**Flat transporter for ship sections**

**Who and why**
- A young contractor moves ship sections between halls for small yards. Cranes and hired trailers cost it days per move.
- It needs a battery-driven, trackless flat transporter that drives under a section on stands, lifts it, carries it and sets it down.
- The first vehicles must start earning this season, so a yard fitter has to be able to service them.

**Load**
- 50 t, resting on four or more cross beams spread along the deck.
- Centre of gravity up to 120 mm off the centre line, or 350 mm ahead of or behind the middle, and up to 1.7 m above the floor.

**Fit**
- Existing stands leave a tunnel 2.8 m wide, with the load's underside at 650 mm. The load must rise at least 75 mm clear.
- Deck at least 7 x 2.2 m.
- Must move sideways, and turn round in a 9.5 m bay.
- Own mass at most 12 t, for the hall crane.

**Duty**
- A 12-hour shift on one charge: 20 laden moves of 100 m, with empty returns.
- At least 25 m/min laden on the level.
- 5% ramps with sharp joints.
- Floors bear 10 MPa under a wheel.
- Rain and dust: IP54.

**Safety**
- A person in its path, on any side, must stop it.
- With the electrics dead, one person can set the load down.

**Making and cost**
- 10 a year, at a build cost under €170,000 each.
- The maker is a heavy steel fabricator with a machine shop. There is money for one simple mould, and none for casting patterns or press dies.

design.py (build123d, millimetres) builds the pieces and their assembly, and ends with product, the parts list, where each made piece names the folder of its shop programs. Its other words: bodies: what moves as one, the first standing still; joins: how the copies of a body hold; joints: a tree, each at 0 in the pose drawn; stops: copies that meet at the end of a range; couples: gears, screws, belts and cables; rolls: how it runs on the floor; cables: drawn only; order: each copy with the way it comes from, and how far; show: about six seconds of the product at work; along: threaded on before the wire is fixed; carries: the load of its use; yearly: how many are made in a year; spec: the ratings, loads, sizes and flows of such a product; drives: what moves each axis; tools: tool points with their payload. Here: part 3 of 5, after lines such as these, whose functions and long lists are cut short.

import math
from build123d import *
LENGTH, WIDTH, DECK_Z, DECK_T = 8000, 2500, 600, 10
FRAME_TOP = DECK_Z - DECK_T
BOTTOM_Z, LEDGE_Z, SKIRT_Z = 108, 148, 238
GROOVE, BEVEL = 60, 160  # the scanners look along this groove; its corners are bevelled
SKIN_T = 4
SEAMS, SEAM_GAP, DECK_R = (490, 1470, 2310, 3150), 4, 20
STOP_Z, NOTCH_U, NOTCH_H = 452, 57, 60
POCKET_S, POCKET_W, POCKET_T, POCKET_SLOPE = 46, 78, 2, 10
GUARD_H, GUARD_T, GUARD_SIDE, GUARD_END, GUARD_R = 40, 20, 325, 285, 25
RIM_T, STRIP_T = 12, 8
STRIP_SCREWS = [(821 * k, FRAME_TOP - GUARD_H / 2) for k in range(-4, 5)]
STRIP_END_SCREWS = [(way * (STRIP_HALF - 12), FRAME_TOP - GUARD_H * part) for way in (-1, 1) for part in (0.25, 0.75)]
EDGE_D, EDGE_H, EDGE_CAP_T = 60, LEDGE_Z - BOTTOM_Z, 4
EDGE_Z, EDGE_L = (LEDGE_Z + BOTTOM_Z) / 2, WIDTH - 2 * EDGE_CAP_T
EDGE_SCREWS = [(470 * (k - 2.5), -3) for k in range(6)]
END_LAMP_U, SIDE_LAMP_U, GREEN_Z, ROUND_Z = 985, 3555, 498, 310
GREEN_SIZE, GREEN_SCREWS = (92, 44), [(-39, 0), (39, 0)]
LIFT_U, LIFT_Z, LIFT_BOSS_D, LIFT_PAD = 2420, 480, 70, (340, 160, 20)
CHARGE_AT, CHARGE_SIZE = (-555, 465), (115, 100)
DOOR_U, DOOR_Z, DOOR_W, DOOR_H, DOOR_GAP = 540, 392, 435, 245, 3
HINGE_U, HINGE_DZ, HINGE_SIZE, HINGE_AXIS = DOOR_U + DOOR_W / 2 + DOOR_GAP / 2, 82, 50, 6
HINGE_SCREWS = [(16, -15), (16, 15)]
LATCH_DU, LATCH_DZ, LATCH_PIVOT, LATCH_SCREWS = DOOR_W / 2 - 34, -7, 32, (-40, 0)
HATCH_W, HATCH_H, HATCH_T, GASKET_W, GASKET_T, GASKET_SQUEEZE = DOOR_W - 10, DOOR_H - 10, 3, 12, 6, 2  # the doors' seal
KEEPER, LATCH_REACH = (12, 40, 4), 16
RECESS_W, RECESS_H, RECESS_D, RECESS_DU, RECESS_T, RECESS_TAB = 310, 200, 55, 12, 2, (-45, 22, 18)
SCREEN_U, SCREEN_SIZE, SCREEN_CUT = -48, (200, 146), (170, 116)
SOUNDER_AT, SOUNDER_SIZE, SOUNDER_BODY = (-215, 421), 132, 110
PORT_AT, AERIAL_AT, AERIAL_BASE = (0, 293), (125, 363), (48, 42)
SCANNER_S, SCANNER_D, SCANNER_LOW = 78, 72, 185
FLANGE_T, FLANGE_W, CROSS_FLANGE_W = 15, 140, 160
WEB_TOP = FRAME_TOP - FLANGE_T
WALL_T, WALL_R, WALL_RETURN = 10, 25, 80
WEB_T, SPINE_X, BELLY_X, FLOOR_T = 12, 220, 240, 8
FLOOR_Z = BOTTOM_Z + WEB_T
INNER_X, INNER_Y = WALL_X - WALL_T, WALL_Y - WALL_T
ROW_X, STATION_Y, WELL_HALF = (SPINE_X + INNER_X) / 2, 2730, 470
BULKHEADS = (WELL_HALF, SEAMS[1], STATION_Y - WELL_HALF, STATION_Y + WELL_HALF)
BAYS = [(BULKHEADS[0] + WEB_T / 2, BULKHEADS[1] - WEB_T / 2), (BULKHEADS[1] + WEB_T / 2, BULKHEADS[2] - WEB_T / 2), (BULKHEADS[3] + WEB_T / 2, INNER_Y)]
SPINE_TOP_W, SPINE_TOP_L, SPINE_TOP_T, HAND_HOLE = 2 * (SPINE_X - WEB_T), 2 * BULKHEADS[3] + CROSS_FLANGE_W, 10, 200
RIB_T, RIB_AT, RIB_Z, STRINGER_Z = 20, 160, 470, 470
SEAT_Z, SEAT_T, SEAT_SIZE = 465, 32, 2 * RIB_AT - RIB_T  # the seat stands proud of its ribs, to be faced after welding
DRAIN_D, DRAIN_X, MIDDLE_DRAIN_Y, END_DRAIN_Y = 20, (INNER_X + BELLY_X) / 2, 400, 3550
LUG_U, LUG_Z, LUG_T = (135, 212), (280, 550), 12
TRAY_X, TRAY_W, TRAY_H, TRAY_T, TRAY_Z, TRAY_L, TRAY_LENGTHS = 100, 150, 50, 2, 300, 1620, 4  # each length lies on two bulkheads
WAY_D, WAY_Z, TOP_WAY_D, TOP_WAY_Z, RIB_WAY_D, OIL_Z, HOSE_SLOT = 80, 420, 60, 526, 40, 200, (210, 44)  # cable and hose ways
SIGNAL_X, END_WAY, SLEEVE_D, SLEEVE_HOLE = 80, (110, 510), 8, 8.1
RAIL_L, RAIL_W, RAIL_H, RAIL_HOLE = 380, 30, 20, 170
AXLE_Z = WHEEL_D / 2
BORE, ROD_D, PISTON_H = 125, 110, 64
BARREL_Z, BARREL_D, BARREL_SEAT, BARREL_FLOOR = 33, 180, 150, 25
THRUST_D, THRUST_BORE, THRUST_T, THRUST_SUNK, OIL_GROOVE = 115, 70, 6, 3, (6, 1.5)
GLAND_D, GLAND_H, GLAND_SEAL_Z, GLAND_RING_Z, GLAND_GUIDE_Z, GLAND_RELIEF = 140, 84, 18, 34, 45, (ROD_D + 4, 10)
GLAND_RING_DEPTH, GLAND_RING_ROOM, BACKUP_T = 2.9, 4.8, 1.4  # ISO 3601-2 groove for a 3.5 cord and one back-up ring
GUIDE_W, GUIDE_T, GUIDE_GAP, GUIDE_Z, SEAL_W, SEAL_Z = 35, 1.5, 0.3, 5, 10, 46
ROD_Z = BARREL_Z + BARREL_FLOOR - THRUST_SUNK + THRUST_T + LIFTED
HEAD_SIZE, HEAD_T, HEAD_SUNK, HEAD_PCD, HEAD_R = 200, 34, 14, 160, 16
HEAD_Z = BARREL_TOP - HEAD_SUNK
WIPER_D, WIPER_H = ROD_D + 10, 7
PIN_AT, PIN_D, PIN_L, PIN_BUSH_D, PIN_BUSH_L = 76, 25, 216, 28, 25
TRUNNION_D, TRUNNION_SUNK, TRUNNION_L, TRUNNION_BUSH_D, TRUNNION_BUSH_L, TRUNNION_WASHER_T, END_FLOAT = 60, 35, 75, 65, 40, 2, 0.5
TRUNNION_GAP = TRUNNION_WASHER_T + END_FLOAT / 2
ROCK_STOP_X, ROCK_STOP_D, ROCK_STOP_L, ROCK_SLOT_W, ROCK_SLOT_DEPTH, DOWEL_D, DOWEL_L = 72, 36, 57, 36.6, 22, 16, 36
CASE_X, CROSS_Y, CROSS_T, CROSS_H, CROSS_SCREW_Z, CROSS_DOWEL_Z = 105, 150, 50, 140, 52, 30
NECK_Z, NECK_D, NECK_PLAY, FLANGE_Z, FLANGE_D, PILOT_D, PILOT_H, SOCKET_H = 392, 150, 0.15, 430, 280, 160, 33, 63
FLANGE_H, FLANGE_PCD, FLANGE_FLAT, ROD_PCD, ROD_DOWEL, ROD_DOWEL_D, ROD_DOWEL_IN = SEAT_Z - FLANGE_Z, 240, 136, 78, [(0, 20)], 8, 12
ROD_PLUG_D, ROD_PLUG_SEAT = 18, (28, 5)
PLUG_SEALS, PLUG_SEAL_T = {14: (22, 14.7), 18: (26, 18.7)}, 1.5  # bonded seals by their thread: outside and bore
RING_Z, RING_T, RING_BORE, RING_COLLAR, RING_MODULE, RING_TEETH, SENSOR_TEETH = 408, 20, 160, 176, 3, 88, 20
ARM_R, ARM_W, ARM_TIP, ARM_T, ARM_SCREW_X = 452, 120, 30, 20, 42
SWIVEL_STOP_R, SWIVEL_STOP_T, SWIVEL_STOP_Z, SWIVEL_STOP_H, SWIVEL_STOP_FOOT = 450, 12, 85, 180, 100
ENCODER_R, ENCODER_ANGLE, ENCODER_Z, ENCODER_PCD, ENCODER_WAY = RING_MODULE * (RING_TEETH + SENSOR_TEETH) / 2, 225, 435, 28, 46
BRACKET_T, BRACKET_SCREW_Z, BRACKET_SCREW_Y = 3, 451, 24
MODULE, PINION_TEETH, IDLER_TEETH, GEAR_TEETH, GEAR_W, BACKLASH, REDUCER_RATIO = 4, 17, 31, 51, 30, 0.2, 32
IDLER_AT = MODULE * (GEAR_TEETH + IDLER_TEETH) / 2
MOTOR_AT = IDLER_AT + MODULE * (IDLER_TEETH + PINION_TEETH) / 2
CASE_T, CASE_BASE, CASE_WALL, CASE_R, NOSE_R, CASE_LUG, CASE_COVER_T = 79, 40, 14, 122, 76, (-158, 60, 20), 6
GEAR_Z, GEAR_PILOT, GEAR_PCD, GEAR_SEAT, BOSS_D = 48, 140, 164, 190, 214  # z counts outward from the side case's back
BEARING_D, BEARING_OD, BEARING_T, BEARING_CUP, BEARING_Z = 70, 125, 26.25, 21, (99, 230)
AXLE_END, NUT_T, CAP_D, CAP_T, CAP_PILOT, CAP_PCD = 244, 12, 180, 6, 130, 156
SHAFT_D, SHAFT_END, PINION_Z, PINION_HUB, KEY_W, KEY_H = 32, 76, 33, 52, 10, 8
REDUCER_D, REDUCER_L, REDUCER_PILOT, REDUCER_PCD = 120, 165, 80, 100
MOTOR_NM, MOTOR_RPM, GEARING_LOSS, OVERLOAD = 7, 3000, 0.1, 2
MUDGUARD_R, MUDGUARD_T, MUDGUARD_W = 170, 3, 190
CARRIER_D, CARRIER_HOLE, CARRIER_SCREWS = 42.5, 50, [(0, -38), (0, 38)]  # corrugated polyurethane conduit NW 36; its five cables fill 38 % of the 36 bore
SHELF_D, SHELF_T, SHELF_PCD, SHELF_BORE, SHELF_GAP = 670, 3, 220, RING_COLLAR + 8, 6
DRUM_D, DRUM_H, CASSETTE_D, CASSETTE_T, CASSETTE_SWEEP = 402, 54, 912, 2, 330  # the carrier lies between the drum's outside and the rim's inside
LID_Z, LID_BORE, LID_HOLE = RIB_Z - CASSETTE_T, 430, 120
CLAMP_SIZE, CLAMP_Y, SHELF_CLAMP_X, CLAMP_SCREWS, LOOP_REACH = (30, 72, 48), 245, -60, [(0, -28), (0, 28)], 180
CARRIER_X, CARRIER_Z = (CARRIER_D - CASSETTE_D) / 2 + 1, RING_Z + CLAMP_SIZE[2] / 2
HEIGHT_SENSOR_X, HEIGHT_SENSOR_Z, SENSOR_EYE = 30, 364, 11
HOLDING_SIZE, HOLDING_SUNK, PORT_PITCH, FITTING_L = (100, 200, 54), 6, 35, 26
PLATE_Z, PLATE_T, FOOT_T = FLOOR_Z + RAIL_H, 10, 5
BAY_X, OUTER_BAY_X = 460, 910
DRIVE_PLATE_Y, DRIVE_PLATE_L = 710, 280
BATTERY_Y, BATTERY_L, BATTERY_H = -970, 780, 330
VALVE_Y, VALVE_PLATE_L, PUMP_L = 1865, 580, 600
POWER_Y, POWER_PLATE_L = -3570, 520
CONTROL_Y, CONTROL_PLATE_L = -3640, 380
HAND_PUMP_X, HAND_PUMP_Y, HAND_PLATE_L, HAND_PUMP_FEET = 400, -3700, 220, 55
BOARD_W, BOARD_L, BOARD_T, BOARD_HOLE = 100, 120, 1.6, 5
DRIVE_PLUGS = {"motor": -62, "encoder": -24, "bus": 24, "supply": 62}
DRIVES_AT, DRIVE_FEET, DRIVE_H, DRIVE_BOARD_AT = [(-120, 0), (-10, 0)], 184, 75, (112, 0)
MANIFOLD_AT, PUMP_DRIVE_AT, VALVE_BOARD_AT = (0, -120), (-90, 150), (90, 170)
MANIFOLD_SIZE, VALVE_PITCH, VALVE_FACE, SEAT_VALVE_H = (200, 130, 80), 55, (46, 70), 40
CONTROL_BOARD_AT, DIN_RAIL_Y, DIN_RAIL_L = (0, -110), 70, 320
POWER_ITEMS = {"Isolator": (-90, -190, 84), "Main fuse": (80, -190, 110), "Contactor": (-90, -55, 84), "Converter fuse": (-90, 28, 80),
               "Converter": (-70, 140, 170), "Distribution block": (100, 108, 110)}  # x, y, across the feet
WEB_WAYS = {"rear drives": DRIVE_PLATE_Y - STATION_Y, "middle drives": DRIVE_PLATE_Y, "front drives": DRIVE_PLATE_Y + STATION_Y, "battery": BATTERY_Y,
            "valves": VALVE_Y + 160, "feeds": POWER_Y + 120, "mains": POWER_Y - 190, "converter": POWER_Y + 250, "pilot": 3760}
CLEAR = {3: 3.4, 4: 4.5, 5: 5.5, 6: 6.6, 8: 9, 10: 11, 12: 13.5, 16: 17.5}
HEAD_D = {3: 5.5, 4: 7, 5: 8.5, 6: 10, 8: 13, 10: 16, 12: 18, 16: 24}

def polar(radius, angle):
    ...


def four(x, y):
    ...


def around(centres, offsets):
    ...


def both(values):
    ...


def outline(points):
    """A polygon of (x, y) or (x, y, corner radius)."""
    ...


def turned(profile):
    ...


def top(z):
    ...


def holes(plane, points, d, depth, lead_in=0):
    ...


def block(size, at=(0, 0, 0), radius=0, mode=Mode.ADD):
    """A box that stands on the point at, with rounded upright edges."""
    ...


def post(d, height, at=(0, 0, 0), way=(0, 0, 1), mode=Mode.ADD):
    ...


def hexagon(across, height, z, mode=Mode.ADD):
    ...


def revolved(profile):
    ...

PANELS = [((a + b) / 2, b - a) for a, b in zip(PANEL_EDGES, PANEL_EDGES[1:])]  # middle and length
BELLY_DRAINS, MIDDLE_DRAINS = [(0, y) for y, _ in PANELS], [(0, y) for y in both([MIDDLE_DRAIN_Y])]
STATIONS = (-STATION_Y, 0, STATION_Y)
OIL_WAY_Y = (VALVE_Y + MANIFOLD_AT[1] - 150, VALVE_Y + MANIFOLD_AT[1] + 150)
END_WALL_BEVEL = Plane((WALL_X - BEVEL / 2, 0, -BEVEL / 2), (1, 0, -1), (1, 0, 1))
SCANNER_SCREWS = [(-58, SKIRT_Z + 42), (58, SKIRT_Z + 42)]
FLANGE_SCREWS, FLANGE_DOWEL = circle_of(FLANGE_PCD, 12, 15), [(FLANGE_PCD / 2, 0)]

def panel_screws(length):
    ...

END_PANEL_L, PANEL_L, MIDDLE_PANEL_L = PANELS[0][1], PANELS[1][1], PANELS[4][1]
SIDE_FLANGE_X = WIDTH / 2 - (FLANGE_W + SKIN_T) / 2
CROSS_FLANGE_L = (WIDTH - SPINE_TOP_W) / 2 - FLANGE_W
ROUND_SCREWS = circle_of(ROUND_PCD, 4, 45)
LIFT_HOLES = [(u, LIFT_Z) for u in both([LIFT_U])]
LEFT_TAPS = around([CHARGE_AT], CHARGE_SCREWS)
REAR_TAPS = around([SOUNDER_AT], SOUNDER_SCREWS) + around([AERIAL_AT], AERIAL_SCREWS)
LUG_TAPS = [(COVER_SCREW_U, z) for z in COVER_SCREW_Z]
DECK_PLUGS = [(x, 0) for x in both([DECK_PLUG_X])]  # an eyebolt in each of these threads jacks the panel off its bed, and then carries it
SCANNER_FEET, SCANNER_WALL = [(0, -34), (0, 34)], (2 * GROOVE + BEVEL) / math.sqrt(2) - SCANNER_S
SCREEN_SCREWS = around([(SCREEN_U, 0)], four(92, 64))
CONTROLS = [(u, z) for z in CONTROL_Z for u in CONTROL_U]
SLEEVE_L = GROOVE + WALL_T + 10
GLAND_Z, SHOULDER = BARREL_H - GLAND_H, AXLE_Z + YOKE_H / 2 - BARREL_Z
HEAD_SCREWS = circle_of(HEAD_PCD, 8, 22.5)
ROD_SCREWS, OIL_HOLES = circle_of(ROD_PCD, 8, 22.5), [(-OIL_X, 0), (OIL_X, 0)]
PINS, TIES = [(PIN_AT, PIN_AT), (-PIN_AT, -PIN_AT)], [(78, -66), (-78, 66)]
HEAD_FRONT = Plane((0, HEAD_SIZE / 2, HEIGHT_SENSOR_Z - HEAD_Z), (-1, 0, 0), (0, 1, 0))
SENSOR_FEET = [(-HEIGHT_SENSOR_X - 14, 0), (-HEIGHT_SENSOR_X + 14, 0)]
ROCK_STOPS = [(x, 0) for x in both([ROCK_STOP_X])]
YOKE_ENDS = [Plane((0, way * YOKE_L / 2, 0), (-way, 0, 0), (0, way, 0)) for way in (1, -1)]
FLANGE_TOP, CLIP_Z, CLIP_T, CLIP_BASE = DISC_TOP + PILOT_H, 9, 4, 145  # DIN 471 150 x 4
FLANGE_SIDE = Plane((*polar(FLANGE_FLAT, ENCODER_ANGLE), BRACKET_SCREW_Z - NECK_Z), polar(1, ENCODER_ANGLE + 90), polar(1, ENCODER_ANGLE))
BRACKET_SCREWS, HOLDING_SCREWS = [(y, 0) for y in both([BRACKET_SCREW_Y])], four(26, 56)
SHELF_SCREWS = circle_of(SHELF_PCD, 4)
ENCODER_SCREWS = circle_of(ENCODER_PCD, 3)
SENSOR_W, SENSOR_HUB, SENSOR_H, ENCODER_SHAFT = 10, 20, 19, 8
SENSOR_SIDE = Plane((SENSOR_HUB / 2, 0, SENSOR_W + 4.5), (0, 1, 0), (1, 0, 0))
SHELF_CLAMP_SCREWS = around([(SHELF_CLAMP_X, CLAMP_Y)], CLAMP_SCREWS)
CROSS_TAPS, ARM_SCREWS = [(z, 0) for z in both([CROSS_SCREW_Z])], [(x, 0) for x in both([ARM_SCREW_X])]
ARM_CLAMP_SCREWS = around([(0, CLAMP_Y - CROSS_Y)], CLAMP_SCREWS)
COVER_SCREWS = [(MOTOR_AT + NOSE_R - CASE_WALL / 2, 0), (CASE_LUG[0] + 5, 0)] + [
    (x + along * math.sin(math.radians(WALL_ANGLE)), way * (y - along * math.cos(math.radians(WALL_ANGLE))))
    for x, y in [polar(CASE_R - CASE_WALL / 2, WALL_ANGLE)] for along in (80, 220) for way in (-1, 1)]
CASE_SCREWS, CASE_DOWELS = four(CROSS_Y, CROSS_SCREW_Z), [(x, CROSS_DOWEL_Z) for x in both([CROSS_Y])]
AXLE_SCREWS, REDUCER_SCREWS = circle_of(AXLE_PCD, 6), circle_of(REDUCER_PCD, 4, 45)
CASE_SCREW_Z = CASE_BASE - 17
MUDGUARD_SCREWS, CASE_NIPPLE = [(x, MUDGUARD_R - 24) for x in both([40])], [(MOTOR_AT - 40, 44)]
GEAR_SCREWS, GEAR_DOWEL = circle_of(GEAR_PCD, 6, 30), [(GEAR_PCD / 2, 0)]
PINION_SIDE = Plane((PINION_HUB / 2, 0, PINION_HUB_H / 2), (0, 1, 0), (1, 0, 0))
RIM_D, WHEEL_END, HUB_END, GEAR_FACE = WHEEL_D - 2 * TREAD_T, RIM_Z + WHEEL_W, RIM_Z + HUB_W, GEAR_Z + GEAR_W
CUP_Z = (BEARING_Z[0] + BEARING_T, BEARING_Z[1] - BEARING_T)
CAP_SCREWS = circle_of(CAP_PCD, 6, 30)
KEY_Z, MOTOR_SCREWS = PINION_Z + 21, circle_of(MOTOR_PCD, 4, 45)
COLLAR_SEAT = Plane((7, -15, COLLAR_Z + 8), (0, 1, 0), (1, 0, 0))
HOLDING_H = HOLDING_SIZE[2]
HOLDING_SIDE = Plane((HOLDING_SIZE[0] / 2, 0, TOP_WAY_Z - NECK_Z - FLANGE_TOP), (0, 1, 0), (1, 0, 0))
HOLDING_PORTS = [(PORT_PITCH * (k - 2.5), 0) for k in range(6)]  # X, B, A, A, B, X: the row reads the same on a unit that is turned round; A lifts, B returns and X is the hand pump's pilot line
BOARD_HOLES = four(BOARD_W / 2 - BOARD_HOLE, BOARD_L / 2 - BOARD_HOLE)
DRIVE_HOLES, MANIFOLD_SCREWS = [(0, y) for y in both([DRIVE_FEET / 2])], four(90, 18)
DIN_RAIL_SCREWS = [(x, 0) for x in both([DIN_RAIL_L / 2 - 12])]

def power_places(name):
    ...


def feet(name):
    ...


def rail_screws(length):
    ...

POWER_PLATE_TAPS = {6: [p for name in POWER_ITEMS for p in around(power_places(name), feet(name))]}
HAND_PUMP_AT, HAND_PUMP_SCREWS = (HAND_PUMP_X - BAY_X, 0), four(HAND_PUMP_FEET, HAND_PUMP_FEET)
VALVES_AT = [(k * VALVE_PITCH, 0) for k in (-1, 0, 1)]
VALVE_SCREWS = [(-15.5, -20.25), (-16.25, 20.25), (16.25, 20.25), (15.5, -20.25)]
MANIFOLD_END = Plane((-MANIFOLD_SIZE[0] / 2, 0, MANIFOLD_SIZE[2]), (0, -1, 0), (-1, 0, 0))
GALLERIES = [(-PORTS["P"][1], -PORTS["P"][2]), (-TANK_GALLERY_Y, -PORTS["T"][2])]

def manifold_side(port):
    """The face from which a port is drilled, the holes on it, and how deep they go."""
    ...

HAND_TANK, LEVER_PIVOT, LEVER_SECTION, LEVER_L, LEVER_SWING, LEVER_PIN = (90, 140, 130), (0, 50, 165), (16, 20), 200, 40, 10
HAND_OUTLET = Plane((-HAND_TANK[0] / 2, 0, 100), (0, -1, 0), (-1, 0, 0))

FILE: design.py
def make_hand_pump():
    """Its lever and its release valve point to -y."""
    (_, y, z), (width, height), lid = LEVER_PIVOT, LEVER_SECTION, HAND_TANK[2]
    with BuildPart() as pump:
        block((2 * HAND_PUMP_FEET + 20, HAND_TANK[1], FOOT_T), radius=6)
        block(HAND_TANK, radius=8)
        for x in both([width / 2 + 4.1]):
            block((8, 30, z + 15 - lid), (x, y, lid))
        post(LEVER_PIN, width + 2, (-width / 2 - 1, y, z), (1, 0, 0))
        post(26, z - height / 2 - lid, (0, y - 40, lid))  # plunger in its gaiter
        post(22, 10, (0, -45, lid))  # filler
        post(14, 12, (0, -HAND_TANK[1] / 2, lid - 18), (0, -1, 0))
        post(34, 14, (0, -HAND_TANK[1] / 2 - 12, lid - 18), (0, -1, 0))  # release valve
        holes(HAND_OUTLET, [(0, 0)], 14, 15)
        holes(top(FOOT_T), HAND_PUMP_SCREWS, CLEAR[6], FOOT_T)
    return pump.part


def make_hand_pump_lever():
    """It turns about x."""
    (width, height), grip = LEVER_SECTION, 100
    with BuildPart() as lever:
        block((width, LEVER_L - grip + 12, height), (0, (grip - LEVER_L + 12) / 2, -height / 2))
        post(26, grip, (0, grip - LEVER_L, 0), (0, -1, 0))
        post(LEVER_PIN + 0.1, width, (-width / 2, 0, 0), (1, 0, 0), Mode.SUBTRACT)
    return lever.part


def make_hose_fitting():
    with BuildPart() as fitting:
        revolve(turned([(7, -12), (14, -12, 0.8), (14, FITTING_L, 1), (7, FITTING_L)]), Axis.Z)
        hexagon(19, 8, 0)
        holes(top(FITTING_L), [(0, 0)], 7, FITTING_L + 12)
    return fitting.part


def make_servo_drive():
    with BuildPart() as drive:
        block((96, DRIVE_FEET + 18, FOOT_T), radius=4)
        block((96, DRIVE_FEET - 20, DRIVE_H - 12))
        for y in DRIVE_PLUGS.values():
            block((60, 20, 12), (0, y, DRIVE_H - 12), 2)
        holes(top(FOOT_T), DRIVE_HOLES, CLEAR[6], FOOT_T)
    return drive.part


def footed(name, size, studs):
    with BuildPart() as unit:
        block((POWER_ITEMS[name][2] + 16, size[1], FOOT_T), radius=3)
        block(size, radius=4)
        for x, y in studs:
            post(STUD_D, STUD_H, (x, y, size[2]))
        holes(top(FOOT_T), feet(name), CLEAR[6], FOOT_T)
    return unit.part


STUDS, STUD_D, STUD_H = [(-20, 0), (20, 0)], 18, 12

POWER_H = {"Isolator": 150, "Main fuse": 40, "Contactor": 90, "Converter fuse": 30, "Converter": 60, "Distribution block": 45}


def make_isolator():
    with BuildPart() as isolator:
        add(footed("Isolator", (64, 70, POWER_H["Isolator"]), STUDS))
        post(14, 22, (0, -35, 125), (0, -1, 0))
        post(48, 16, (0, -57, 125), (0, -1, 0))
    return isolator.part


def make_main_fuse():
    return footed("Main fuse", (90, 40, POWER_H["Main fuse"]), STUDS)


def make_contactor():
    return footed("Contactor", (64, 64, POWER_H["Contactor"]), STUDS)


def make_converter_fuse():
    return footed("Converter fuse", (62, 30, POWER_H["Converter fuse"]), STUDS)


CONVERTER_OUT = (50, 35)


def make_converter():
    return footed("Converter", (150, 120, POWER_H["Converter"]), [*STUDS, CONVERTER_OUT])


FEED_STUDS = [(x, y) for y in (-82, *range(-45, 82, 21)) for x in both([22])]  # plus and minus, then the two-pole outlets


def make_distribution_block():
    return footed("Distribution block", (90, 200, POWER_H["Distribution block"]), FEED_STUDS)


BATTERY_W, BATTERY_POSTS = 300, four(16, 16)  # plus, minus, the management system's plug and the charging plug


def make_battery():
    with BuildPart() as battery:
        block((RAIL_L, BATTERY_L, PLATE_T), radius=8)
        block((BATTERY_W, BATTERY_L, BATTERY_H), radius=8)
        block((BATTERY_W + 10, BATTERY_L + 10, 12), (0, 0, BATTERY_H - 12), 10)
        for y, z in BATTERY_POSTS:
            post(26, 14, (BATTERY_W / 2, y, WAY_Z - PLATE_Z + z), (1, 0, 0))
        holes(top(PLATE_T), rail_screws(BATTERY_L), CLEAR[8], PLATE_T)
    return battery.part


MOUNT_H, TANK_SIZE = 30, (300, 340, 350)


def make_pump_set():
    with BuildPart() as unit:
        block((RAIL_L, PUMP_L, PLATE_T), radius=8)
        block(TANK_SIZE, (0, (PUMP_L - TANK_SIZE[1]) / 2, 0), 15)
        post(60, 30, (60, 200, TANK_SIZE[2]))  # filler and breather
        block((150, 50, 170), (0, -65, PLATE_T))  # pump block with the relief valve
        post(70, 140, (105, -75, PLATE_T + 170))  # return filter
        block((70, 50, 170), (105, -65, PLATE_T))
        post(160, 200, (0, -90, 100), (0, -1, 0))  # motor
        block((70, 70, 35), (0, -200, 170), 5)
        holes(top(PLATE_T), rail_screws(PUMP_L), CLEAR[8], PLATE_T)
    return unit.part


def make_rubber_mount():
    return revolved([(0, -16), (8, -16, 0.6), (8, 0), (30, 0), (30, MOUNT_H), (8, MOUNT_H), (8, MOUNT_H - 12), (0, MOUNT_H - 12)])


TOP_HAT = [(-17.5, 7.5), (-12.5, 7.5), (-12.5, 1), (12.5, 1), (12.5, 7.5), (17.5, 7.5), (17.5, 6.5), (13.5, 6.5), (13.5, 0), (-13.5, 0), (-13.5, 6.5), (-17.5, 6.5)]  # EN 60715 TH 35


def make_din_rail():
    with BuildPart() as rail:
        extrude(Plane.YZ * outline(TOP_HAT), DIN_RAIL_L / 2, both=True)
        holes(top(1), DIN_RAIL_SCREWS, CLEAR[5], 1)
    return rail.part


MODULES = {"Controller": (-65, 130, 85), "Safety relay": (27, 45, 110), "Radio receiver": (90, 70, 75), "Terminal strip": (0, 200, 45)}  # place on the rail, width, height


def rail_module(name):
    _, width, height = MODULES[name]
    with BuildPart() as module:
        block((width, 95, height - 14), (0, 0, 4))
        block((width, 50, 10), (0, 0, height - 10))
        block((width, 35, 1), (0, 0, 6.5), mode=Mode.SUBTRACT)
        block((width, 33.8, 2.5), (0, 0, 4), mode=Mode.SUBTRACT)
    return module.part


def grommet(hole, wall):  # drawn without the membrane that closes round its cables
    return revolved([(hole - 8, -3), (hole + 10, -3), (hole + 10, 0), (hole, 0), (hole, wall), (hole + 10, wall), (hole + 10, wall + 3), (hole - 8, wall + 3)])


def drain(wall):  # pushed in from below until its barb stands over the floor; drawn without its lips
    return revolved([(8, -4), (DRAIN_D + 8, -4, 1), (DRAIN_D + 8, 0), (DRAIN_D, 0), (DRAIN_D, wall), (DRAIN_D + 1.5, wall), (DRAIN_D - 1, wall + 2), (8, wall + 2)])


STANDOFF_M = 3  # both threads, major diameter
STANDOFF_PITCH = 0.5  # thread pitch
STANDOFF_L = 10  # length of the hexagon, the height that it gives
STANDOFF_STUD = 6  # stud length
STANDOFF_AF = 5.5  # width across flats
STANDOFF_DEPTH = 6  # female thread depth


def make_standoff():
    up, down = (Align.CENTER, Align.CENTER, Align.MIN), (Align.CENTER, Align.CENTER, Align.MAX)
    with BuildPart() as standoff:
        Cylinder(0.59 * STANDOFF_AF, STANDOFF_L, align=up)
        chamfer(standoff.edges().filter_by(GeomType.CIRCLE), 0.08 * STANDOFF_AF)  # turned ends, which cut the hexagon's corners
        with BuildSketch():
            RegularPolygon(STANDOFF_AF / 2, 6, major_radius=False, rotation=30)
        extrude(amount=STANDOFF_L, mode=Mode.INTERSECT)
        with Locations((0, 0, STANDOFF_L)):
            Cylinder(STANDOFF_M / 2, STANDOFF_DEPTH, align=down, mode=Mode.SUBTRACT)  # female thread, at its major diameter
        Cylinder(STANDOFF_M / 2 - 0.65 * STANDOFF_PITCH, 1.5 * STANDOFF_PITCH, align=down)  # undercut
        with Locations((0, 0, -1.5 * STANDOFF_PITCH)):
            Cylinder(STANDOFF_M / 2, STANDOFF_STUD - 1.5 * STANDOFF_PITCH, align=down)  # stud
        chamfer(standoff.edges().group_by(Axis.Z)[0], 0.6 * STANDOFF_PITCH)
    return standoff.part


# ---- Standard fasteners and seals
def screw(d, length, head, socket, socket_z):
    with BuildPart() as part:
        revolve(turned([(0, -length), (d, -length, 0.08 * d), *head]), Axis.Z)
        hexagon(socket, d, socket_z, Mode.SUBTRACT)
    return part.part


def standard(name):
    """A standard part by its designation, such as ISO4762 M8x25."""
    kind, size = name.split()[:2]
    d, length = (float(v) for v in size.lstrip("M").split("x"))
    if kind == "ISO4762":
        return screw(d, length, [(d, 0), (HEAD_D[d], 0), (HEAD_D[d], d, 0.1 * d), (0, d)], 0.8 * d, 0.45 * d)
    if kind == "ISO7380":
        head = 1.75 * d if d > 5 else 1.9 * d
        return screw(d, length, [(d, 0), (head, 0), (head, 0.1 * d), (0.8 * head, 0.36 * d), (0.45 * head, 0.55 * d), (0, 0.55 * d)], 0.6 * d, 0.2 * d)
    if kind == "ISO7380-2":
        return screw(d, length, [(d, 0), (2.2 * d, 0), (2.2 * d, 0.18 * d), (1.6 * d, 0.2 * d), (0.9 * d, 0.5 * d), (0, 0.5 * d)], 0.6 * d, 0.15 * d)
    if kind == "ISO10642":
        return screw(d, length, [(d, -0.62 * d), (2.24 * d, 0), (0, 0)], 0.6 * d, -0.44 * d)
    if kind == "ISO4026":
        return screw(d, length, [(d, 0), (0, 0)], 0.5 * d, -0.39 * d)
    if kind == "ISO2338":
        return revolved([(0, 0), (d, 0, 0.1 * d), (d, length, 0.1 * d), (0, length)])
    with BuildPart() as o_ring:
        Torus((d + length) / 2, length / 2)
    return o_ring.part


# ---- Layout: where every copy stands
def nest(*levels):
    """Every place of the last level within every place of the levels before it."""
    places = [Location()]
    for level in levels:
        places = [outer * inner for outer in places for inner in (level if isinstance(level, list) else [level])]
    return places


def spots(points, z=0):
    return [Pos(x, y, z) for x, y in points]


def lift(z):
    return Pos(0, 0, z)


def across(y, thickness):
    return Plane((0, y + thickness / 2, 0), (1, 0, 0), (0, -1, 0)).location


def along(x, thickness):
    return Plane((x - thickness / 2, 0, 0), (0, 1, 0), (1, 0, 0)).location


FLIP, HALF_TURN = Rot(180, 0, 0), Rot(0, 0, 180)
HALVES = [Location(), HALF_TURN]
QUARTERS = nest(HALVES, [Location(), Rot(0, 180, 0) * lift(-2 * FLOOR_Z + FLOOR_T)])  # floors are turned over for the other hand
REAR, FRONT = ENDS = nest(HALVES, across(-LENGTH / 2, 0))
LEFT, RIGHT = SIDES = nest(HALVES, Plane((-WIDTH / 2, 0, 0), (0, -1, 0), (-1, 0, 0)).location)
CORNERS = [Pos(x, y) * Rot(0, 0, 90 * k) for k, (x, y) in enumerate(four(WIDTH / 2, LENGTH / 2))]
STOPS = nest(CORNERS, Plane((*polar(POCKET_S, 45), STOP_Z), (1, -1, 0), (-1, -1, 0)).location)
SCANNERS = nest(CORNERS[1::2], Pos(*polar(SCANNER_S, 45), SKIRT_Z) * Rot(0, 0, 45))
DOORS = [REAR * Pos(u, DOOR_Z) for u in both([DOOR_U])]
HINGES = [REAR * Pos(way * HINGE_U, DOOR_Z + dz) * Rot(0, 0, 90 - 90 * way) for way in (-1, 1) for dz in both([HINGE_DZ])]
LATCHES = [at * Pos(-way * LATCH_DU, LATCH_DZ) for at, way in zip(DOORS, (-1, 1))]
RECESS = DOORS[1] * Pos(RECESS_DU, 0, -RECESS_D)
EDGES, LIFT_POINTS = nest(ENDS, Pos(0, EDGE_Z)), nest(SIDES, spots(LIFT_HOLES, -GROOVE))
GREEN_LAMPS, ROUND_LAMPS = ([face * Pos(x, z) for faces, u in ((ENDS, END_LAMP_U), (SIDES, SIDE_LAMP_U)) for face in faces for x in both([u])] for z in (GREEN_Z, ROUND_Z))
END_PANELS = nest(HALVES, Pos(0, PANELS[0][0], FRAME_TOP))
PLAIN_PANELS, MIDDLE_PANELS = ([Pos(0, y, FRAME_TOP) for y, length in PANELS if length == size] for size in (PANEL_L, MIDDLE_PANEL_L))
DECK = [(at, length) for places, length in ((END_PANELS, END_PANEL_L), (PLAIN_PANELS, PANEL_L), (MIDDLE_PANELS, MIDDLE_PANEL_L)) for at in places]
SEALED = [k for k, (at, _) in enumerate(DECK) if abs(at.position.Y) > 1]  # all panels but the middle one carry a seal on their inner edge

UNIT_NAMES = ["left rear", "left middle", "left front", "right front", "right middle", "right rear"]
OIL_GROUPS = ((2, 3), (1, 0), (4, 5))  # units whose cylinders are linked: the deck stands on three points
UNITS = nest(HALVES, [Pos(-ROW_X, y) for y in STATIONS])
YOKES, HEADS, SHELVES, NECKS, RINGS = (nest(UNITS, lift(z)) for z in (AXLE_Z, HEAD_Z, RING_Z - SHELF_T, NECK_Z, RING_Z))
TRUNNIONS = nest(YOKES, [end.location for end in YOKE_ENDS])
CROSSES = nest(TRUNNIONS, lift(TRUNNION_GAP) * Rot(0, 180, 0))
ARMS = nest(YOKES, Pos(0, CROSS_Y, CROSS_H / 2))
ENCODERS = nest(UNITS, Pos(*polar(ENCODER_R, ENCODER_ANGLE), ENCODER_Z) * Rot(0, 0, ENCODER_ANGLE))
SENSOR_PINIONS = nest(ENCODERS, lift(RING_Z + 2 - ENCODER_Z) * Rot(0, 0, 180 / SENSOR_TEETH))
HEAD_FRONTS, HOLDING_SIDES = nest(HEADS, HEAD_FRONT.location), nest(NECKS, lift(FLANGE_TOP), HOLDING_SIDE.location)
CARRIER_ENDS = nest(UNITS, Plane((CARRIER_X, WELL_HALF + WEB_T / 2, CARRIER_Z), (-1, 0, 0), (0, 1, 0)).location)
CASES = nest(UNITS, HALVES, Plane((CASE_X, 0, AXLE_Z), (0, 1, 0), (1, 0, 0)).location)
REDUCERS = nest(CASES, Pos(MOTOR_AT, 0))
MOTORS = nest(REDUCERS, lift(-REDUCER_L))
CUPS = nest(CASES, [lift(CUP_Z[0]) * FLIP, lift(CUP_Z[1])])

DRIVE_PLATES = nest(UNITS, Pos(ROW_X - BAY_X, DRIVE_PLATE_Y, PLATE_Z))
BATTERIES = nest(HALVES, Pos(-BAY_X, BATTERY_Y, PLATE_Z))
CONTROL_PLATES = nest(HALVES, Pos(0, CONTROL_Y, PLATE_Z))
VALVE_PLATE, PUMP, POWER_PLATE = Pos(-BAY_X, VALVE_Y, PLATE_Z), Pos(-OUTER_BAY_X, VALVE_Y, PLATE_Z), Pos(-BAY_X, POWER_Y, PLATE_Z)
HAND_PLATE, HAND_PUMP = Pos(BAY_X, HAND_PUMP_Y, PLATE_Z), Pos(HAND_PUMP_X, HAND_PUMP_Y, PLATE_Z + PLATE_T)  # behind the control door
RAILED = ([(at, DRIVE_PLATE_L) for at in DRIVE_PLATES] + [(at, CONTROL_PLATE_L) for at in CONTROL_PLATES] + [(at, BATTERY_L) for at in BATTERIES]
          + [(VALVE_PLATE, VALVE_PLATE_L), (POWER_PLATE, POWER_PLATE_L), (HAND_PLATE, HAND_PLATE_L), (PUMP, PUMP_L)])
DRIVES = nest(DRIVE_PLATES, spots(DRIVES_AT, PLATE_T)) + [VALVE_PLATE * Pos(*PUMP_DRIVE_AT, PLATE_T)]
BOARDS = nest(nest(DRIVE_PLATES, Pos(*DRIVE_BOARD_AT)) + nest(CONTROL_PLATES, Pos(*CONTROL_BOARD_AT)) + [VALVE_PLATE * Pos(*VALVE_BOARD_AT)], lift(PLATE_T + STANDOFF_L))
MANIFOLD = VALVE_PLATE * Pos(*MANIFOLD_AT, PLATE_T)
SEAT_VALVES = nest(MANIFOLD, spots(VALVES_AT, MANIFOLD_SIZE[2]))
LIFT_VALVES = nest(SEAT_VALVES, lift(SEAT_VALVE_H))
PORT_PLACES = {port: nest(MANIFOLD, manifold_side(port)[0].location, spots(manifold_side(port)[1])) for port in "ABT"}
DIN_RAILS = nest(CONTROL_PLATES, Pos(0, DIN_RAIL_Y, PLATE_T))
USED_WAYS = [list(WEB_WAYS.values())[:-1], [WEB_WAYS[name] for name in ("rear drives", "middle drives", "front drives", "battery", "pilot")]]
WEBS = nest(HALVES, along(WEB_T / 2 - SPINE_X, WEB_T))


def port_at(unit, end, line):
    """A holding valve's port A, B or X (line 0, 1 or 2) at its front end (1) or its rear end (-1)."""
    ahead = end * UNITS[unit].position.X < 0
    return HOLDING_SIDES[unit] * Pos(*HOLDING_PORTS[3 + line if ahead else 2 - line])


BLIND_PORTS = [(last, -1, line) for _, last in OIL_GROUPS for line in (0, 1)] + [(len(UNITS) - 1, -1, 2)]  # where a group's hoses end, and the pilot line
PIPED_PORTS = [(unit, end, line) for unit in range(len(UNITS)) for end in (-1, 1) for line in range(3) if (unit, end, line) not in BLIND_PORTS]
FEED_ENDS = [math.copysign(1, VALVE_Y - UNITS[first].position.Y) for first, _ in OIL_GROUPS]  # a group's first valve is fed at the end that faces the manifold, and linked at the other

PLACES = {
    "Belly plate": [lift(BOTTOM_Z)],
    "Middle floor": spots(four((INNER_X + BELLY_X) / 2, (BULKHEADS[0] + BULKHEADS[2]) / 2), FLOOR_Z - FLOOR_T),
    "End floor": nest(QUARTERS, Pos(BELLY_X, BULKHEADS[3] - WEB_T / 2, FLOOR_Z - FLOOR_T)),
    "Spine web": WEBS,
    "Bulkhead": nest(HALVES, [across(y, WEB_T) for y in (*[y + WELL_HALF for y in STATIONS], BULKHEADS[1])]),
    "Swivel stop": nest(UNITS, Pos(0, WEB_T / 2 - WELL_HALF, SWIVEL_STOP_Z + SWIVEL_STOP_H / 2), [Location(), Rot(0, 180, 0)]),
    "Side wall": nest(SIDES, lift(-GROOVE - WALL_T)),
    "Rear wall": [REAR * lift(-GROOVE)],
    "Front wall": [FRONT * lift(-GROOVE)],
    **{name: [Pos(0, y) * along(x, WEB_T) for x, y in four(ROW_X, sum(bay) / 2)] for name, bay in zip(("Long stringer", "Short stringer", "End stringer"), BAYS)},
    "Long rib": nest(UNITS, [along(x, RIB_T) for x in both([RIB_AT])]),
    "Cross rib": nest(UNITS, [across(y, RIB_T) for y in both([RIB_AT])]),
    "Unit seat": nest(UNITS, lift(SEAT_Z)),
    "Side flange": nest(HALVES[::-1], Pos(SIDE_FLANGE_X, 0, WEB_TOP)),
    "End flange": nest(HALVES, Pos(0, (FLANGE_W + SKIN_T - LENGTH) / 2, WEB_TOP)),
    "Spine top": [lift(FRAME_TOP - SPINE_TOP_T)],
    "Cross flange": spots([(x, y) for x in both([(SPINE_TOP_W + CROSS_FLANGE_L) / 2]) for y in both(BULKHEADS)], WEB_TOP),
    "Corner plate": nest(CORNERS, lift(WEB_TOP)),
    "Corner guard": [at * (Plane((0, 0, FRAME_TOP), (0, 1, 0), (0, 0, -1)).location if k % 2 else lift(FRAME_TOP - GUARD_H)) for k, at in enumerate(CORNERS)],
    "Ledge gusset": nest(CORNERS, lift(LEDGE_Z - SKIN_T)),
    "Side ledge": SIDES, "End ledge": ENDS,
    "Left skin": [LEFT], "Right skin": [RIGHT], "Rear skin": [REAR], "Front skin": [FRONT],
    "Cover lug": nest(CORNERS, [across(SKIN_T + LUG_T / 2, LUG_T), along(SKIN_T + LUG_T / 2, LUG_T)]),
    "Hatch collar": nest(DOORS, HALVES),
    "Latch keeper": [at * Pos(way * (HATCH_T + (KEEPER[0] - HATCH_W) / 2), LATCH_DZ + LATCH_PIVOT, -LATCH_REACH) for at, way in zip(DOORS, (-1, 1))],
    "Rim bar": SIDES,
    "Lifting pad": LIFT_POINTS, "Lifting boss": nest(LIFT_POINTS, lift(LIFT_PAD[2])),
    "Cable tray": spots([(x, (TRAY_L + 5) * ((TRAY_LENGTHS - 1) / 2 - k)) for k in range(TRAY_LENGTHS) for x in both([TRAY_X])], TRAY_Z),
    "Mounting rail": [at * Pos(0, y, -RAIL_H) for at, length in RAILED for _, y in rail_screws(length)[1:3]],

    "End deck panel": END_PANELS, "Deck panel": PLAIN_PANELS, "Middle deck panel": MIDDLE_PANELS,
    "Deck screw": [at * place for at, length in DECK for place in spots(panel_screws(length), DECK_T)],
    "Deck plug": [at * place for at, _ in DECK for place in spots(DECK_PLUGS, DECK_T)],
    "Seam seal": [HALVES[y > 0] * Pos(0, (length - SEAM_GAP) / 2 - abs(y), FRAME_TOP) for k in SEALED for at, length in [DECK[k]] for y in [at.position.Y]],
    "Side strip": nest(SIDES, lift(RIM_T)),
    "Strip screw": nest(SIDES, spots(STRIP_SCREWS, RIM_T + STRIP_T)), "Strip end screw": nest(SIDES, spots(STRIP_END_SCREWS, RIM_T + STRIP_T)),
    "Edge rail": EDGES, "Safety edge": EDGES, "Switch strip": EDGES,
    "Cable sleeve": nest(EDGES, lift(5 - SLEEVE_L)),
    "Edge screw": nest(EDGES, spots(EDGE_SCREWS, 5)),
    "Edge cap": nest(EDGES, [along(x, EDGE_CAP_T) for x in both([(EDGE_L + EDGE_CAP_T) / 2])]),
    "Corner cover": CORNERS,
    "Corner screw": nest(CORNERS, nest(across(0, 0), spots(LUG_TAPS)) + nest(along(0, 0), spots(LUG_TAPS), FLIP)),
    "Stop pocket": STOPS, "Stop button body": STOPS, "Stop button head": STOPS, "Stop button contacts": STOPS,
    "Stop button nut": nest(STOPS, lift(-POCKET_T)),
    "Scanner bracket": SCANNERS,
    "Scanner": nest(SCANNERS, lift(SKIN_T)),
    "Scanner screw": nest(SCANNERS, spots(around([(52, 0)], SCANNER_FEET)), FLIP),
    "Scanner bracket screw": nest(ENDS, lift(-GROOVE), END_WALL_BEVEL.location, spots(SCANNER_SCREWS, SKIN_T)),
    "Green lamp": GREEN_LAMPS, "Round lamp": ROUND_LAMPS, "Round lamp lens": ROUND_LAMPS,
    "Sounder": [REAR * Pos(*SOUNDER_AT)], "Aerial": [REAR * Pos(*AERIAL_AT)], "Pendant socket": [REAR * Pos(*PORT_AT)], "Charge socket": [LEFT * Pos(*CHARGE_AT)],
    "Fitting screw": nest(GREEN_LAMPS, spots(GREEN_SCREWS, 4)) + nest(ROUND_LAMPS, spots(ROUND_SCREWS, 5)) + nest(LEFT, spots(LEFT_TAPS, 5)) + nest(REAR, spots(REAR_TAPS[:4], 6) + spots(REAR_TAPS[4:], 4)),
    "Service door": [DOORS[0] * lift(-SKIN_T)], "Control door": [DOORS[1] * lift(-SKIN_T)],
    "Door gasket": nest(DOORS, lift(-SKIN_T - GASKET_T)),
    "Hinge frame leaf": HINGES, "Hinge door leaf": nest(HINGES, HALF_TURN),
    "Hinge frame screw": nest(HINGES, spots(HINGE_SCREWS, HINGE_AXIS)),
    "Hinge door screw": nest(HINGES, HALF_TURN, spots(HINGE_SCREWS, HINGE_AXIS)),
    "Latch": LATCHES,
    "Latch handle": nest(LATCHES, Pos(0, LATCH_PIVOT)),
    "Latch cam": [at * Pos(0, LATCH_PIVOT) * turn for at, turn in zip(LATCHES, HALVES)],
    "Latch screw": nest(LATCHES, [Pos(0, z, -SKIN_T) for z in LATCH_SCREWS], FLIP),
    "Control box": [RECESS], "Screen": [RECESS * Pos(SCREEN_U, 0)], "Screen glass": [RECESS * Pos(SCREEN_U, 0)],
    "Screen screw": nest(RECESS, spots(SCREEN_SCREWS, -RECESS_T), FLIP),
    "Black button": nest(RECESS, spots(CONTROLS[:2])),
    **{name: [RECESS * Pos(*at)] for name, at in zip(("Green button", "White button", "Key switch", "Mode switch"), CONTROLS[2:])},
    "Control nut": nest(RECESS, spots(CONTROLS, -RECESS_T)),
    "Pendant socket nut": [REAR * Pos(*PORT_AT, -SKIN_T)],

    "Top flange": NECKS,
    "Flange screw": nest(UNITS, spots(FLANGE_SCREWS, SEAT_Z + SEAT_T)),
    "Flange dowel": nest(UNITS, spots(FLANGE_DOWEL, SEAT_Z - 15)),
    "Piston rod": nest(UNITS, lift(ROD_Z)),
    "Rod screw": nest(NECKS, spots(ROD_SCREWS, FLANGE_TOP - 17)),
    "Rod dowel": nest(NECKS, spots(ROD_DOWEL, SOCKET_H - ROD_DOWEL_IN)),
    "Rod plug seal": nest(UNITS, spots(OIL_HOLES[1:], ROD_Z + ROD_PLUG_SEAT[1]), FLIP),
    "Rod plug": nest(UNITS, spots(OIL_HOLES[1:], ROD_Z + ROD_PLUG_SEAT[1] - PLUG_SEAL_T), FLIP),
    "Port O-ring": nest(NECKS, spots(OIL_HOLES, SOCKET_H - 0.75)),
    "Guide ring": nest(UNITS, lift(ROD_Z + GUIDE_Z + 0.1)),
    "Piston seal": nest(UNITS, lift(ROD_Z + SEAL_Z)),
    "Circlip": nest(NECKS, lift(CLIP_Z)),
    "Holding valve": nest(NECKS, lift(FLANGE_TOP)),
    "Holding valve screw": nest(NECKS, spots(HOLDING_SCREWS, FLANGE_TOP + HOLDING_H - HOLDING_SUNK)),
    "Port fitting": [port_at(*port) for port in PIPED_PORTS],
    "Port plug seal": [port_at(*port) for port in BLIND_PORTS],
    "Port plug": [port_at(*port) * lift(PLUG_SEAL_T) for port in BLIND_PORTS],
    "Encoder bracket": ENCODERS, "Encoder": ENCODERS, "Encoder shaft": nest(ENCODERS, Rot(0, 0, 180 / SENSOR_TEETH)),
    "Encoder bracket screw": nest(NECKS, FLANGE_SIDE.location, spots(BRACKET_SCREWS, BRACKET_T)),
    "Encoder screw": nest(ENCODERS, spots(ENCODER_SCREWS, -BRACKET_T), FLIP),
    "Encoder pinion": SENSOR_PINIONS,
    "Encoder set screw": nest(SENSOR_PINIONS, SENSOR_SIDE.location, lift(ENCODER_SHAFT / 2 - 0.5 + 6 - SENSOR_HUB / 2)),
    "Angle ring": RINGS, "Ring bush": RINGS,
    "Guide pin": nest(RINGS, spots(PINS, RING_T - PIN_L)),
    "Barrel": nest(UNITS, lift(BARREL_Z)),
    "Thrust washer": nest(UNITS, lift(BARREL_Z + BARREL_FLOOR - THRUST_SUNK)),
    "Gland": nest(UNITS, lift(BARREL_Z + GLAND_Z)),
    "Gland O-ring": nest(UNITS, lift(BARREL_Z + GLAND_Z + GLAND_RING_Z + GLAND_RING_ROOM / 2)),
    "Gland back-up ring": nest(UNITS, lift(BARREL_Z + GLAND_Z + GLAND_RING_Z + GLAND_RING_ROOM)),
    "Rod seal": nest(UNITS, lift(BARREL_Z + GLAND_Z + GLAND_SEAL_Z + SEAL_W + 1) * FLIP),
    "Rod guide ring": nest(UNITS, lift(BARREL_Z + GLAND_Z + GLAND_GUIDE_Z + 0.1)),
    "Head plate": HEADS,
    "Wiper": nest(HEADS, lift(HEAD_T - WIPER_H)),
    "Pin bush": nest(HEADS, spots(PINS, HEAD_T - PIN_BUSH_L - 1)),
    "Head screw": nest(HEADS, spots(HEAD_SCREWS, HEAD_T - 11)),
    "Tie screw": nest(HEADS, spots(TIES, HEAD_T - 13)),
    "Height sensor": nest(HEAD_FRONTS, Pos(-HEIGHT_SENSOR_X, 0)),
    "Height sensor screw": nest(HEAD_FRONTS, spots(SENSOR_FEET, 20)),
    "Carrier floor": nest(RINGS, lift(-CASSETTE_T)), "Carrier rim": nest(RINGS, Rot(0, 0, -90)), "Carrier lid": nest(UNITS, lift(LID_Z)),
    "Carrier shelf": SHELVES, "Carrier drum": RINGS,
    "Shelf screw": nest(SHELVES, spots(SHELF_SCREWS), FLIP),
    "Fixed carrier end": CARRIER_ENDS,
    "Fixed carrier screw": nest(CARRIER_ENDS, spots(CARRIER_SCREWS, 4)),
    "Shelf clamp": nest(RINGS, Pos(SHELF_CLAMP_X, CLAMP_Y)), "Shelf clamp screw": nest(SHELVES, spots(SHELF_CLAMP_SCREWS), FLIP),
    "Arm clamp": nest(ARMS, Pos(0, CLAMP_Y - CROSS_Y, ARM_T)), "Arm clamp screw": nest(ARMS, spots(ARM_CLAMP_SCREWS), FLIP),
    "Yoke": YOKES,
    "Trunnion": nest(TRUNNIONS, lift(-TRUNNION_SUNK)),
    "Trunnion washer": TRUNNIONS,
    "Rock stop": nest(TRUNNIONS, spots(ROCK_STOPS, -TRUNNION_SUNK)),
    "Cross plate": CROSSES,
    "Stop arm": ARMS, "Stop arm screw": nest(ARMS, spots(ARM_SCREWS, ARM_T)),
    "Trunnion bush": nest(CROSSES, lift(-TRUNNION_BUSH_L - 0.5)),
    "Grease nipple": nest(CROSSES, lift(-CROSS_T) * FLIP * Rot(0, 0, 90)),
    "Side case": CASES, "Stub axle": CASES, "Wheel core": CASES, "Tread": CASES, "V-ring": CASES,

    "Case screw": nest(CASES, spots(CASE_SCREWS, CASE_SCREW_Z)),
    "Case dowel": nest(CASES, spots(CASE_DOWELS, -DOWEL_L / 2)),
    "Axle screw": nest(CASES, spots(AXLE_SCREWS, 13), FLIP),
    "Idler pin": nest(CASES, Pos(IDLER_AT, 0)),
    "Idler gear": nest(CASES, Pos(IDLER_AT, 0, GEAR_Z - 0.35)),
    "Needle bearing": nest(CASES, Pos(IDLER_AT, 0, GEAR_Z + 2.5)),
    "Reducer": REDUCERS, "Reducer output": REDUCERS, "Reducer input": REDUCERS,
    "Reducer screw": nest(REDUCERS, spots(REDUCER_SCREWS, CASE_BASE - 11)),
    "Collar screw": nest(REDUCERS, COLLAR_SEAT.location),
    "Key": nest(REDUCERS, lift(KEY_Z)),
    "Pinion": nest(REDUCERS, lift(PINION_Z)),
    "Pinion set screw": nest(REDUCERS, lift(PINION_Z), PINION_SIDE.location, lift(SHAFT_D / 2 - 5 + KEY_H + 8 - PINION_HUB / 2)),
    "Motor": MOTORS, "Motor rotor": MOTORS,
    "Motor screw": nest(MOTORS, spots(MOTOR_SCREWS, -12), FLIP),
    "Case cover": nest(CASES, lift(CASE_T)),
    "Case cover screw": nest(CASES, spots(COVER_SCREWS, CASE_T + CASE_COVER_T)),
    "Case nipple": nest(CASES, spots(CASE_NIPPLE, CASE_T + CASE_COVER_T)),
    "Wheel guard": nest(CASES, lift(CASE_T + CASE_COVER_T)),
    "Wheel guard screw": nest(CASES, spots(MUDGUARD_SCREWS, CASE_T + CASE_COVER_T + MUDGUARD_T)),
    "Bearing cup": CUPS, "Bearing cone": CUPS,
    "Lock nut": nest(CASES, lift(BEARING_Z[1])),
    "Wheel gear": nest(CASES, lift(GEAR_Z)),
    "Gear screw": nest(CASES, spots(GEAR_SCREWS, GEAR_Z), FLIP),
    "Gear dowel": nest(CASES, spots(GEAR_DOWEL, GEAR_FACE - 15)),
    "Hub cap": nest(CASES, lift(HUB_END)),
    "Cap O-ring": nest(CASES, lift(HUB_END - 4)),
    "Cap screw": nest(CASES, spots(CAP_SCREWS, HUB_END + CAP_T)),

    "Drive plate": DRIVE_PLATES, "Control plate": CONTROL_PLATES, "Valve plate": [VALVE_PLATE], "Power plate": [POWER_PLATE], "Battery": BATTERIES,
    "Plate screw": [at * place for at, length in RAILED[:-1] for place in spots(rail_screws(length), PLATE_T)],
    "Rubber mount": nest(PUMP, spots(rail_screws(PUMP_L))),
    "Pump set": [PUMP * lift(MOUNT_H)],
    "Pump screw": nest(PUMP, spots(rail_screws(PUMP_L), MOUNT_H + PLATE_T)),
    "Servo drive": DRIVES,
    "Drive screw": nest(DRIVES, spots(DRIVE_HOLES, FOOT_T)),
    "IO board": BOARDS,
    "Standoff": nest(BOARDS, spots(BOARD_HOLES, -STANDOFF_L)),
    "Board screw": nest(BOARDS, spots(BOARD_HOLES, BOARD_T)),
    "Manifold": [MANIFOLD],
    "Manifold screw": nest(MANIFOLD, spots(MANIFOLD_SCREWS, MANIFOLD_SIZE[2])),
    "Seat valve": SEAT_VALVES, "Lift valve": LIFT_VALVES,
    "Lift valve screw": nest(LIFT_VALVES, spots(VALVE_SCREWS, 22)),
    "Hose fitting": PORT_PLACES["A"] + PORT_PLACES["B"] + nest(MANIFOLD, MANIFOLD_END.location, spots(GALLERIES)),
    "Manifold plug seal": PORT_PLACES["T"], "Manifold plug": nest(PORT_PLACES["T"], lift(PLUG_SEAL_T)),
    "Hand pump plate": [HAND_PLATE], "Hand pump": [HAND_PUMP], "Hand pump lever": [HAND_PUMP * Pos(*LEVER_PIVOT)], "Hand pump fitting": [HAND_PUMP * HAND_OUTLET.location],
    "Hand pump screw": nest(HAND_PUMP, spots(HAND_PUMP_SCREWS, FOOT_T)),
    **{name: nest(POWER_PLATE, spots(power_places(name), PLATE_T)) for name in POWER_ITEMS},
    "Switchgear screw": nest(POWER_PLATE, spots(POWER_PLATE_TAPS[6], PLATE_T + FOOT_T)),
    "DIN rail": DIN_RAILS,
    "DIN rail screw": nest(DIN_RAILS, spots(DIN_RAIL_SCREWS, 1)),
    **{name: [DIN_RAILS[name == "Terminal strip"] * Pos(module[0], 0)] for name, module in MODULES.items()},
    "Web grommet": [web * Pos(y, WAY_Z) for web, ways in zip(WEBS, USED_WAYS) for y in ways] + [WEBS[0] * Pos(y, OIL_Z) for y in OIL_WAY_Y],
    "Wall grommet": nest(ENDS, spots([(u, END_WAY[1]) for u in both(END_WAY[:1])], -GROOVE - WALL_T)),
    "Well grommet": nest(nest(UNITS, across(WELL_HALF, WEB_T)) + [UNITS[1] * across(BULKHEADS[1], WEB_T)], Pos(SIGNAL_X, TOP_WAY_Z)) + nest(WEBS, [Pos(y, TOP_WAY_Z) for y in STATIONS]),
    "Rib grommet": nest(UNITS, across(RIB_AT, RIB_T), Pos(SIGNAL_X, TOP_WAY_Z)),
    "Socket grommet": [face * Pos(*at, -GROOVE - WALL_T) for face, at in ((LEFT, CHARGE_AT), (REAR, PORT_AT), (RIGHT, CHARGE_AT))],  # the right-hand one stays unpierced
    "Floor drain": spots(around(four(DRAIN_X, (BULKHEADS[0] + BULKHEADS[2]) / 2), MIDDLE_DRAINS) + four(DRAIN_X, END_DRAIN_Y), FLOOR_Z - FLOOR_T),
    "Belly drain": spots(BELLY_DRAINS, BOTTOM_Z),
}

# Socket head screws are class 12.9 and the others 10.9; all go in with medium threadlocker.
STANDARD = {
    "Deck screw": "ISO10642 M10x25", "Strip screw": "ISO7380 M6x16", "Strip end screw": "ISO7380 M5x16", "Edge screw": "ISO10642 M4x10", "Corner screw": "ISO7380-2 M12x16 flanged button head screw",
    "Scanner screw": "ISO4762 M5x12", "Scanner bracket screw": "ISO4762 M8x16", "Fitting screw": "ISO7380 M4x10", "Hinge frame screw": "ISO10642 M4x10", "Hinge door screw": "ISO10642 M4x10",
    "Latch screw": "ISO7380 M4x8", "Screen screw": "ISO7380 M4x6", "Flange screw": "ISO4762 M16x60", "Flange dowel": "ISO2338 12x30", "Rod screw": "ISO4762 M16x50", "Rod dowel": "ISO2338 8x24", "Port O-ring": "ORING 16x2",
    "Holding valve screw": "ISO4762 M6x60", "Encoder bracket screw": "ISO4762 M6x12", "Encoder screw": "ISO7380 M3x8", "Encoder set screw": "ISO4026 M4x6", "Stop arm screw": "ISO4762 M16x45",
    "Gland O-ring": "ORING 134x3.5", "Head screw": "ISO4762 M10x30", "Tie screw": "ISO4762 M12x200", "Height sensor screw": "ISO4762 M4x25",
    "Shelf screw": "ISO7380 M6x12", "Fixed carrier screw": "ISO4762 M6x16", "Shelf clamp screw": "ISO7380 M6x12", "Arm clamp screw": "ISO7380 M6x30", "Case screw": "ISO4762 M16x50",
    "Case dowel": "ISO2338 16x36", "Axle screw": "ISO4762 M12x30", "Reducer screw": "ISO4762 M10x45", "Pinion set screw": "ISO4026 M6x8", "Collar screw": "ISO4762 M6x20", "Motor screw": "ISO4762 M8x30",
    "Case cover screw": "ISO7380 M6x16", "Wheel guard screw": "ISO7380 M6x10", "Gear screw": "ISO10642 M8x45", "Gear dowel": "ISO2338 10x30", "Cap O-ring": "ORING 125x3", "Cap screw": "ISO7380 M6x16",
    "Plate screw": "ISO4762 M8x25", "Pump screw": "ISO4762 M8x20", "Drive screw": "ISO4762 M6x16", "Board screw": "ISO4762 M3x6", "Manifold screw": "ISO4762 M8x90", "Lift valve screw": "ISO4762 M5x70",
    "Switchgear screw": "ISO4762 M6x16", "DIN rail screw": "ISO7380 M5x10", "Hand pump screw": "ISO4762 M6x16",
}


def placed(name, piece=None):
    piece = standard(STANDARD[name]) if piece is None else piece
    return [place * piece for place in PLACES[name]]


# ---- Copies, bodies and joints
def every(*names):
    return [f"{name}-{k + 1}" for name in names for k in range(len(PLACES[name]))]


def shared(owner, owners, *names):
    """The copies that belong to one of several like sub-assemblies."""
    return [copy for name in names for each in [len(PLACES[name]) // owners] for copy in every(name)[owner * each:(owner + 1) * each]]


def place_of(copy):
    name, _, number = copy.rpartition("-")
    return PLACES[name][int(number) - 1]


def point(place, at=(0, 0, 0)):
    return [round(v, 3) for v in (place * Pos(*at)).position]


def heading(place, way=(0, 0, 1)):
    return [round(v, 5) + 0 for v in ((place * Pos(*way)).position - place.position).normalized()]


def nearest(copy, names, count=1):
    return sorted(every(*names), key=lambda other: (place_of(other).position - place_of(copy).position).length)[:count]


def joined(how, name, *others, count=1):
    """Each copy of a piece with the nearest copies of the others."""
    return [[copy, other, how] for copy in every(name) for other in nearest(copy, others, count)]


def paired(how, name, other):
    """Each copy of a piece with the copy of the other that owns it."""
    return [[copy, owner, how] for k, owner in enumerate(every(other)) for copy in shared(k, len(PLACES[other]), name)]


def hinge(name, on, moves, place, axis=(0, 0, 1), at=(0, 0, 0), **more):
    return {"name": name, "type": "hinge", "on": on, "moves": moves, "at": point(place, at), "axis": heading(place, axis), **more}


RATIO = REDUCER_RATIO * GEAR_TEETH / PINION_TEETH
WHEEL_NM, PISTON_AREA = round(MOTOR_NM * RATIO * (1 - GEARING_LOSS)), math.pi * BORE ** 2 / 4
WHEEL_NAMES = [f"{unit} {side}" for unit in UNIT_NAMES for side in ("inner", "outer")]
BODIES, JOINTS, STOP_PAIRS, COUPLES, DRIVE_LIST = {"frame": []}, [], [], [], []
